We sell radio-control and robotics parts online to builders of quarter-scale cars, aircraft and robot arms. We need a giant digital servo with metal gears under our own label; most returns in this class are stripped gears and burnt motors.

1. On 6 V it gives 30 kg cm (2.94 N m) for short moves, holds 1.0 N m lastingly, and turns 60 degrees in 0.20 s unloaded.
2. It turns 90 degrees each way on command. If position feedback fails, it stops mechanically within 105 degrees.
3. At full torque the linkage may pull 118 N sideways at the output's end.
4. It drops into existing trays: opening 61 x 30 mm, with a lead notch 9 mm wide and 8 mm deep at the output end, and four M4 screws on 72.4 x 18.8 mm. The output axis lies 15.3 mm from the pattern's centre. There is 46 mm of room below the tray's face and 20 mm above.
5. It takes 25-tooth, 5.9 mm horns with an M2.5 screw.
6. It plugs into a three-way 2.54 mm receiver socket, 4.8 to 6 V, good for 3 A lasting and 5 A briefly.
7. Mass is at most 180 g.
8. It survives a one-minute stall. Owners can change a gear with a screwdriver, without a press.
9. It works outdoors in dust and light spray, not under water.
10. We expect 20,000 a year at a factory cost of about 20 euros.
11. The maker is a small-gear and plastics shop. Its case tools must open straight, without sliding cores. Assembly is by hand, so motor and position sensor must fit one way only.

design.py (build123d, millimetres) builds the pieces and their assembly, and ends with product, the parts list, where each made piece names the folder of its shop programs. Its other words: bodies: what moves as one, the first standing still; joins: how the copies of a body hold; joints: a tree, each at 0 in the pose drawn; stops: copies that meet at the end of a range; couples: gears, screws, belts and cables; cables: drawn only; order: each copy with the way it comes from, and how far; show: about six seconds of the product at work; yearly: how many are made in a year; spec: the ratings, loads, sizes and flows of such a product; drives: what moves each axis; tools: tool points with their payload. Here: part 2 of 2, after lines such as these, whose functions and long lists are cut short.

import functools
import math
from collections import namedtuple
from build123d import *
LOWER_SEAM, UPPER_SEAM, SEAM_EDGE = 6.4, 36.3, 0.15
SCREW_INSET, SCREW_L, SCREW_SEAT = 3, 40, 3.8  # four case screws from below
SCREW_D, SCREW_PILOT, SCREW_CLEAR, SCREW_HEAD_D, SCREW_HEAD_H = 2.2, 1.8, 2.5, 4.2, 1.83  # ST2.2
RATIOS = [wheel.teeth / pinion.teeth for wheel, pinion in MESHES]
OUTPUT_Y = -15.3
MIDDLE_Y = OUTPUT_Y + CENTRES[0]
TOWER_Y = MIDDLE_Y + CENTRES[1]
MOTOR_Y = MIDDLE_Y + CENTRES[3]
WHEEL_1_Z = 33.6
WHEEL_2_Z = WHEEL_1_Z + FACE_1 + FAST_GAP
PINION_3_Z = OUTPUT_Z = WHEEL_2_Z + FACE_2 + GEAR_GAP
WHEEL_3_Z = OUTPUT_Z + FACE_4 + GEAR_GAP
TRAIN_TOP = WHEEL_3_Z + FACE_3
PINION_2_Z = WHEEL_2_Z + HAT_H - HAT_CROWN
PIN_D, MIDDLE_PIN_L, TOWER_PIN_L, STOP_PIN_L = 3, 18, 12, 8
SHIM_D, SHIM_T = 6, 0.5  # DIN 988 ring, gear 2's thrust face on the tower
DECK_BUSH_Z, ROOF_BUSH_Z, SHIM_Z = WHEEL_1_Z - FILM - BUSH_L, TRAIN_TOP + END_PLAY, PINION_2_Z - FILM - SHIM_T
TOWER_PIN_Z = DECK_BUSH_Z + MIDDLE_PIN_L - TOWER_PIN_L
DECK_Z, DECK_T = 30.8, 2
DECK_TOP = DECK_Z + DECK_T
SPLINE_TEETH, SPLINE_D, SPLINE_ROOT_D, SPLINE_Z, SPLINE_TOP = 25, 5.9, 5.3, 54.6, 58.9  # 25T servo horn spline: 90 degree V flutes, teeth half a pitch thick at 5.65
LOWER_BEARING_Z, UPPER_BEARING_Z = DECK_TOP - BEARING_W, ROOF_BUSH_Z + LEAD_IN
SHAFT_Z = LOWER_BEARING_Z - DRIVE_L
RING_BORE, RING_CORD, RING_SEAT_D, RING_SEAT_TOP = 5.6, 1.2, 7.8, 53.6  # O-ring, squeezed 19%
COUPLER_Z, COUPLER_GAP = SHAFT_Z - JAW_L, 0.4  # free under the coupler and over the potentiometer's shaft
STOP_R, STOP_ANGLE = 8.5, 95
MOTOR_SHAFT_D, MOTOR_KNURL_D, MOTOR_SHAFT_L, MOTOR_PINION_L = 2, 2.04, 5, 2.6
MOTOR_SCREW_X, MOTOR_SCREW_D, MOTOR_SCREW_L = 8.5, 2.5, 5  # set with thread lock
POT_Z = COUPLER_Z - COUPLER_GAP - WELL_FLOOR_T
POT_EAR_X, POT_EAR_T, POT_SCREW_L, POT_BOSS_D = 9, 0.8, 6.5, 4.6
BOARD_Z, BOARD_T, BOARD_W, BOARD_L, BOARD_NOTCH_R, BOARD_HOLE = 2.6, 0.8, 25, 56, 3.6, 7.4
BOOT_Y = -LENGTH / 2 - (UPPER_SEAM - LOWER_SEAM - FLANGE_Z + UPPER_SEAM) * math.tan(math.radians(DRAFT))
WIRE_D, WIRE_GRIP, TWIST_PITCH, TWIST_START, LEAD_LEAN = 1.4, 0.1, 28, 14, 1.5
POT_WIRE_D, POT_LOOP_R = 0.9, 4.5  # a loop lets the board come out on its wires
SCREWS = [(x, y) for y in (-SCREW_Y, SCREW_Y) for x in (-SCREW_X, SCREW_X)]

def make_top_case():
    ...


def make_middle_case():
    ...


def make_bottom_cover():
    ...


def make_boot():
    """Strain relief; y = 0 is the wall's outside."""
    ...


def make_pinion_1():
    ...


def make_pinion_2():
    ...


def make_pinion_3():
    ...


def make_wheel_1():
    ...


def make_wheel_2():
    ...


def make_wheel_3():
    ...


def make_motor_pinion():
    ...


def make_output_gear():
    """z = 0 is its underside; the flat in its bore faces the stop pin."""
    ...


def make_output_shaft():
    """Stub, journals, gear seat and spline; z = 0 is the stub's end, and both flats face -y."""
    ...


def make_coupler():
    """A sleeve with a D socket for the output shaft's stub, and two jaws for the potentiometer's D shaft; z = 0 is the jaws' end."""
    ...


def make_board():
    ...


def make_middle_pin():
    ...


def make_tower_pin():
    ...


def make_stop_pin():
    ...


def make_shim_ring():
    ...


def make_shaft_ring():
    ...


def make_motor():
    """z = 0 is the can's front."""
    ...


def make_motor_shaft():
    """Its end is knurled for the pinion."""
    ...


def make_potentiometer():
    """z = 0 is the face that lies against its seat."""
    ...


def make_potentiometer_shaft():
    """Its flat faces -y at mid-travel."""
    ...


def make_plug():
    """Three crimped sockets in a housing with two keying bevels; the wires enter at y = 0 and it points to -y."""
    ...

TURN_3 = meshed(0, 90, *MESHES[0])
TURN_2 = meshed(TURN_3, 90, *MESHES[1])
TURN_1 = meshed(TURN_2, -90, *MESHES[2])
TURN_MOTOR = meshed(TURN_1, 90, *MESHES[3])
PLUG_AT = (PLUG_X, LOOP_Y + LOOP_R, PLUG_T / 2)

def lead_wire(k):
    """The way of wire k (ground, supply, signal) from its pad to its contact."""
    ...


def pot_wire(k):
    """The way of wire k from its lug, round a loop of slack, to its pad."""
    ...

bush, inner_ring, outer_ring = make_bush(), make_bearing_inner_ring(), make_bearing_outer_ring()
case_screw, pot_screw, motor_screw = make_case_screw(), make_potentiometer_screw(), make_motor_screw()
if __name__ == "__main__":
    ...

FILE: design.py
    assembly = Compound(children=[
        Location((0, 0, 0)) * make_middle_case(),  # Middle case-1
        Location((0, 0, 0)) * make_top_case(),  # Top case-1
        Location((0, 0, 0)) * make_bottom_cover(),  # Bottom cover-1
        *[Location((x, y, SCREW_SEAT), (180, 0, 0)) * case_screw for x, y in SCREWS],  # Case screw
        Location((0, BOOT_Y, LOWER_SEAM)) * make_boot(),  # Boot-1
        Location((0, 0, BOARD_Z)) * make_board(),  # Control board-1
        Location(PLUG_AT, (0, 0, -90)) * make_plug(),  # Plug-1
        Location((0, MOTOR_Y, DECK_Z)) * make_motor(),  # Motor-1
        Location((0, MOTOR_Y, DECK_Z)) * make_motor_shaft(),  # Motor shaft-1
        *[Location((x, MOTOR_Y, DECK_TOP)) * motor_screw for x in (-MOTOR_SCREW_X, MOTOR_SCREW_X)],  # Motor screw
        Location((0, MOTOR_Y, DECK_Z + MOTOR_SHAFT_L - MOTOR_PINION_L), (0, 0, TURN_MOTOR)) * make_motor_pinion(),  # Motor pinion-1
        Location((0, OUTPUT_Y, POT_Z)) * make_potentiometer(),  # Potentiometer-1
        Location((0, OUTPUT_Y, POT_Z)) * make_potentiometer_shaft(),  # Potentiometer shaft-1
        *[Location((x, OUTPUT_Y, POT_Z - POT_EAR_T), (180, 0, 0)) * pot_screw for x in (-POT_EAR_X, POT_EAR_X)],  # Potentiometer screw
        Location((0, MIDDLE_Y, DECK_BUSH_Z)) * bush,  # Pin bush-1
        *[Location((0, y, ROOF_BUSH_Z)) * bush for y in (MIDDLE_Y, TOWER_Y)],  # Pin bush
        Location((0, MIDDLE_Y, DECK_BUSH_Z)) * make_middle_pin(),  # Middle pin-1
        Location((0, TOWER_Y, TOWER_PIN_Z)) * make_tower_pin(),  # Tower pin-1
        Location((0, TOWER_Y, SHIM_Z)) * make_shim_ring(),  # Shim ring-1
        Location((0, MIDDLE_Y, WHEEL_1_Z), (0, 0, TURN_1)) * make_wheel_1(),  # First wheel-1
        Location((0, MIDDLE_Y, WHEEL_1_Z), (0, 0, TURN_1)) * make_pinion_1(),  # First pinion-1
        Location((0, TOWER_Y, WHEEL_2_Z), (0, 0, TURN_2)) * make_wheel_2(),  # Second wheel-1
        Location((0, TOWER_Y, PINION_2_Z), (0, 0, TURN_2)) * make_pinion_2(),  # Second pinion-1
        Location((0, MIDDLE_Y, WHEEL_3_Z), (0, 0, TURN_3)) * make_wheel_3(),  # Third wheel-1
        Location((0, MIDDLE_Y, TRAIN_TOP), (180, 0, -TURN_3)) * make_pinion_3(),  # Third pinion-1
        Location((0, OUTPUT_Y, OUTPUT_Z)) * make_output_gear(),  # Output gear-1
        Location((0, OUTPUT_Y, SHAFT_Z)) * make_output_shaft(),  # Output shaft-1
        Location((0, OUTPUT_Y - STOP_R, OUTPUT_Z)) * make_stop_pin(),  # Stop pin-1
        Location((0, OUTPUT_Y, COUPLER_Z)) * make_coupler(),  # Coupler-1
        *[Location((0, OUTPUT_Y, z)) * inner_ring for z in (LOWER_BEARING_Z, UPPER_BEARING_Z)],  # Bearing inner ring
        *[Location((0, OUTPUT_Y, z)) * outer_ring for z in (LOWER_BEARING_Z, UPPER_BEARING_Z)],  # Bearing outer ring
        Location((0, OUTPUT_Y, RING_SEAT_TOP - 0.6 * RING_CORD)) * make_shaft_ring(),  # Shaft ring-1
    ])

UP, DOWN = [0, 0, 1], [0, 0, -1]
CASE = {"material": "PA6-GF30", "finish": "#14151c plastic"}
BRASS = {"material": "brass C360", "finish": "brass"}
HARD = {"material": "case-hardening steel 16MnCr5", "finish": "steel"}
STEEL = {"material": "steel C45", "finish": "steel"}
MOTOR = "brushed DC motor 24.4 x 27, 6 V, 13200 rpm, stall 0.0205 N m at 5.2 A, knurled shaft 2"
POT = "potentiometer 13 mm, 5k linear, 220 deg, D shaft 3, locating peg"
BEARING = "ball bearing 687 open (618/7) 7 x 14 x 3.5, greased, static rating 510 N"
dowel_pin = lambda length: {"bought": f"hardened dowel pin {PIN_D} m6 x {length}, steel, ISO 8734", "material": "hardened steel, 60 HRC", "finish": "ground steel", "grams": round(0.055 * length, 2)}
hinge = lambda name, y, z: {"name": name, "type": "hinge", "on": "case", "moves": name, "at": [0, y, z], "axis": UP}
put = lambda way, travel, *copies: {"put": list(copies), "from": way, "travel": travel}

product = {
    "name": "Giant digital metal-gear servo, 30 kg cm",
    "yearly": 20000,
    "pieces": {
        "Top case": {"folder": "top_case", **CASE},
        "Middle case": {"folder": "middle_case", **CASE},
        "Bottom cover": {"folder": "bottom_cover", **CASE},
        "Boot": {"folder": "boot", "material": "rubber NBR", "finish": "black rubber"},
        "Output shaft": {"folder": "output_shaft", **BRASS},
        "Output gear": {"folder": "output_gear", **STEEL},
        "First wheel": {"folder": "wheel_1", **BRASS},
        "Second wheel": {"folder": "wheel_2", **BRASS},
        "Third wheel": {"folder": "wheel_3", **STEEL},
        "First pinion": {"folder": "pinion_1", **HARD},
        "Second pinion": {"folder": "pinion_2", **HARD},
        "Third pinion": {"folder": "pinion_3", **HARD},
        "Motor pinion": {"folder": "motor_pinion", **BRASS},
        "Pin bush": {"folder": "bush", **BRASS},
        "Coupler": {"folder": "coupler", "material": "acetal (POM)", "finish": "white plastic"},
        "Control board": {"folder": "board", "material": "FR4", "finish": "green"},
        "Motor": {"bought": MOTOR, "material": "steel", "finish": "zinc steel", "grams": 47,
                  "threads": [{"male": False, "d": MOTOR_SCREW_D, "pitch": 0.45, "from": [x, 0, 0], "to": [x, 0, -4]} for x in (-MOTOR_SCREW_X, MOTOR_SCREW_X)]},
        "Motor shaft": {"bought": MOTOR, "material": "steel", "finish": "steel", "grams": 0.7},
        "Potentiometer": {"bought": POT, "material": "zinc steel", "finish": "zinc steel", "grams": 2.5},
        "Potentiometer shaft": {"bought": POT, "material": "brass", "finish": "brass", "grams": 0.5},
        "Bearing inner ring": {"bought": BEARING, "material": "bearing steel", "finish": "ground steel", "grams": 0.6},
        "Bearing outer ring": {"bought": BEARING, "material": "bearing steel", "finish": "ground steel", "grams": 1.5},
        "Middle pin": dowel_pin(MIDDLE_PIN_L),
        "Tower pin": dowel_pin(TOWER_PIN_L),
        "Stop pin": dowel_pin(STOP_PIN_L),
        "Shim ring": {"bought": f"shim ring {PIN_D} x {SHIM_D} x {SHIM_T}, steel, DIN 988", "material": "steel strip, cold rolled", "finish": "steel", "grams": 0.083},
        "Shaft ring": {"bought": f"ORING {RING_BORE}x{RING_CORD}", "material": "rubber NBR", "finish": "black rubber"},
        "Case screw": {"bought": f"TAPPING {SCREW_D}x{SCREW_L}"},
        "Potentiometer screw": {"bought": f"TAPPING {SCREW_D}x{POT_SCREW_L}"},
        "Motor screw": {"bought": f"ISO7045 M{MOTOR_SCREW_D}x{MOTOR_SCREW_L}"},
        "Plug": {"bought": "JR plug for 6 V DC supply and signal, 3 crimp contacts at 2.54 mm, 3 A lasting, 5 A peak", "material": "PBT", "finish": "black plastic", "grams": 0.6},
    },
    "bodies": {
        "case": ["Middle case-1"],
        "output": ["Output shaft-1", "Output gear-1", "Stop pin-1", "Coupler-1", "Potentiometer shaft-1", "Bearing inner ring-1", "Bearing inner ring-2"],
        "third gear": ["Third wheel-1", "Third pinion-1"],
        "second gear": ["Second wheel-1", "Second pinion-1"],
        "first gear": ["First wheel-1", "First pinion-1"],
        "rotor": ["Motor shaft-1", "Motor pinion-1"],
    },
    "joins": [
        ["Pin bush-1", "Middle case-1", "press"], ["Pin bush-2", "Top case-1", "press"], ["Pin bush-3", "Top case-1", "press"],
        ["Bearing outer ring-1", "Middle case-1", "press"], ["Bearing outer ring-2", "Top case-1", "press"],
        ["First pinion-1", "First wheel-1", "press"], ["Second pinion-1", "Second wheel-1", "press"], ["Third pinion-1", "Third wheel-1", "press"],
        ["Motor pinion-1", "Motor shaft-1", "press"], ["Stop pin-1", "Output gear-1", "press"], ["Output gear-1", "Output shaft-1", "press"],
        ["Coupler-1", "Output shaft-1", "press"], ["Potentiometer shaft-1", "Coupler-1", "clamp"],
        ["Control board-1", "Motor-1", "solder"],
    ],
    # The controller uses 90 degrees each way; the range is that between the stops
    "joints": [
        {**hinge("output", OUTPUT_Y, OUTPUT_Z), "range": [-STOP_ANGLE, STOP_ANGLE]},
        hinge("third gear", MIDDLE_Y, WHEEL_3_Z),
        hinge("second gear", TOWER_Y, PINION_2_Z),
        hinge("first gear", MIDDLE_Y, WHEEL_1_Z),
        hinge("rotor", MOTOR_Y, DECK_Z),
    ],
    "stops": [{"joint": "output", "at": at, "between": ["Stop pin-1", "Top case-1"]} for at in (-STOP_ANGLE, STOP_ANGLE)],
    "couples": [
        {"follows": "third gear", "drive": "output", "ratio": -RATIOS[0], "between": ["Third pinion-1", "Output gear-1"]},
        {"follows": "second gear", "drive": "third gear", "ratio": -RATIOS[1], "between": ["Second pinion-1", "Third wheel-1"]},
        {"follows": "first gear", "drive": "second gear", "ratio": -RATIOS[2], "between": ["First pinion-1", "Second wheel-1"]},
        {"follows": "rotor", "drive": "first gear", "ratio": -RATIOS[3], "between": ["Motor pinion-1", "First wheel-1"]},
    ],
    # Held to 4.2 A the motor gives 16.4 mN m; x 261 x 77% gives 3.3 N m in fresh grease, and 2.94 down to 69%. 1.4 A gives the lasting 1.0 N m. 13,200 rpm gives 303 degrees a second.
    "drives": [{"joint": "output", "by": ["Motor-1", "Motor shaft-1"], "rated": 1.0, "peak": 2.94, "speed": 300, "brake": False}],
    "tools": [{"on": "Output shaft-1", "at": [0, OUTPUT_Y, SPLINE_TOP], "payload_kg": 12}],
    # Supply: 4.8 to 6 V, 4.2 A at stall, from the receiver's battery by the plug and the red and black wires; cutting it stops the servo.
    # Logic: 3.3 V, 5 mA, from the board's regulator U2, for the controller U1, the potentiometer and the thermistor.
    # Motor: H-bridge Q1 to Q4 (6.7 A), each gate on a pin of its own with dead time, by its two tags, which are soldered into the board.
    # Overload: U1 reads the shunt R7, holds the motor to 4.2 A, and to 1.4 A (2.3 W, which the case sheds) after 2 s of stall; thermistor RT1 beside the motor cuts it at 85 C.
    # Potentiometer: U1's analogue input, by three short wires. Command pulse: U1's timer input, by the yellow wire. There is no brake.
    "cables": [
        *({"d": WIRE_D, "finish": finish, "through": lead_wire(k)} for k, finish in enumerate(("black plastic", "#e03a20 plastic", "#f5b040 plastic"))),
        *({"d": POT_WIRE_D, "finish": finish, "through": pot_wire(k)} for k, finish in enumerate(("red plastic", "white plastic", "black plastic"))),
    ],
    "order": [
        {"put": ["Middle case-1"]},
        put(UP, 15, "Pin bush-1", "Tower pin-1"),
        put(UP, 10, "Bearing inner ring-1", "Bearing outer ring-1"),
        {"group": "motor", "steps": [{"put": ["Motor-1", "Motor shaft-1"]}, put(UP, 6, "Motor pinion-1")]},
        put(DOWN, 40, "@motor"),
        put(UP, 15, "Motor screw-1", "Motor screw-2"),
        put(DOWN, 45, "Potentiometer-1", "Potentiometer shaft-1"),
        put(DOWN, 35, "Potentiometer screw-1", "Potentiometer screw-2"),
        # Boot, plug and board go in together, already joined by the lead; listed one by one
        put(DOWN, 6, "Boot-1"),
        put(DOWN, 10, "Control board-1"),
        put(UP, 10, "Plug-1"),
        put(UP, 20, "Middle pin-1"),
        {"group": "first gear", "steps": [{"put": ["First wheel-1"]}, put(UP, 5, "First pinion-1")]},
        put(UP, 20, "@first gear"),
        put(UP, 12, "Shim ring-1"),
        {"group": "second gear", "steps": [{"put": ["Second wheel-1"]}, put(UP, 5, "Second pinion-1")]},
        put(UP, 20, "@second gear"),
        # Flats let gear and coupler on one way only. The potentiometer is set to mid-travel by its reading, its flat in view through the bearing;
        # the journal enters the bearing first, and guides the jaws onto the shaft.
        {"group": "output", "steps": [{"put": ["Output gear-1"]}, put(DOWN, 10, "Stop pin-1"), put(DOWN, 22, "Output shaft-1"), put(DOWN, 5, "Coupler-1")]},
        put(UP, 20, "@output"),
        {"group": "third gear", "steps": [{"put": ["Third wheel-1"]}, put(DOWN, 5, "Third pinion-1")]},
        put(UP, 22, "@third gear"),
        {"group": "top", "steps": [{"put": ["Top case-1"]}, put(DOWN, 18, "Pin bush-2", "Pin bush-3"), put(DOWN, 20, "Shaft ring-1"),
                                   put(DOWN, 18, "Bearing inner ring-2", "Bearing outer ring-2")]},
        put(UP, 25, "@top"),
        put(DOWN, 10, "Bottom cover-1"),
        put(DOWN, 46, *(f"Case screw-{n}" for n in range(1, 5))),
    ],
    "show": [{"move": {"output": angle}, "seconds": seconds} for angle, seconds in ((60, 0.8), (-60, 1.2), (90, 1.4), (-90, 1.6), (0, 1))],
    "spec": {
        "grams": 160,
        "volts": 6,
        "loads": [{"joint": "output", "newton_metres": 2.94}, {"on": "Output shaft-1", "newtons": 118, "way": [1, 0, 0], "at": [0, OUTPUT_Y, SPLINE_TOP]}],
    },
}
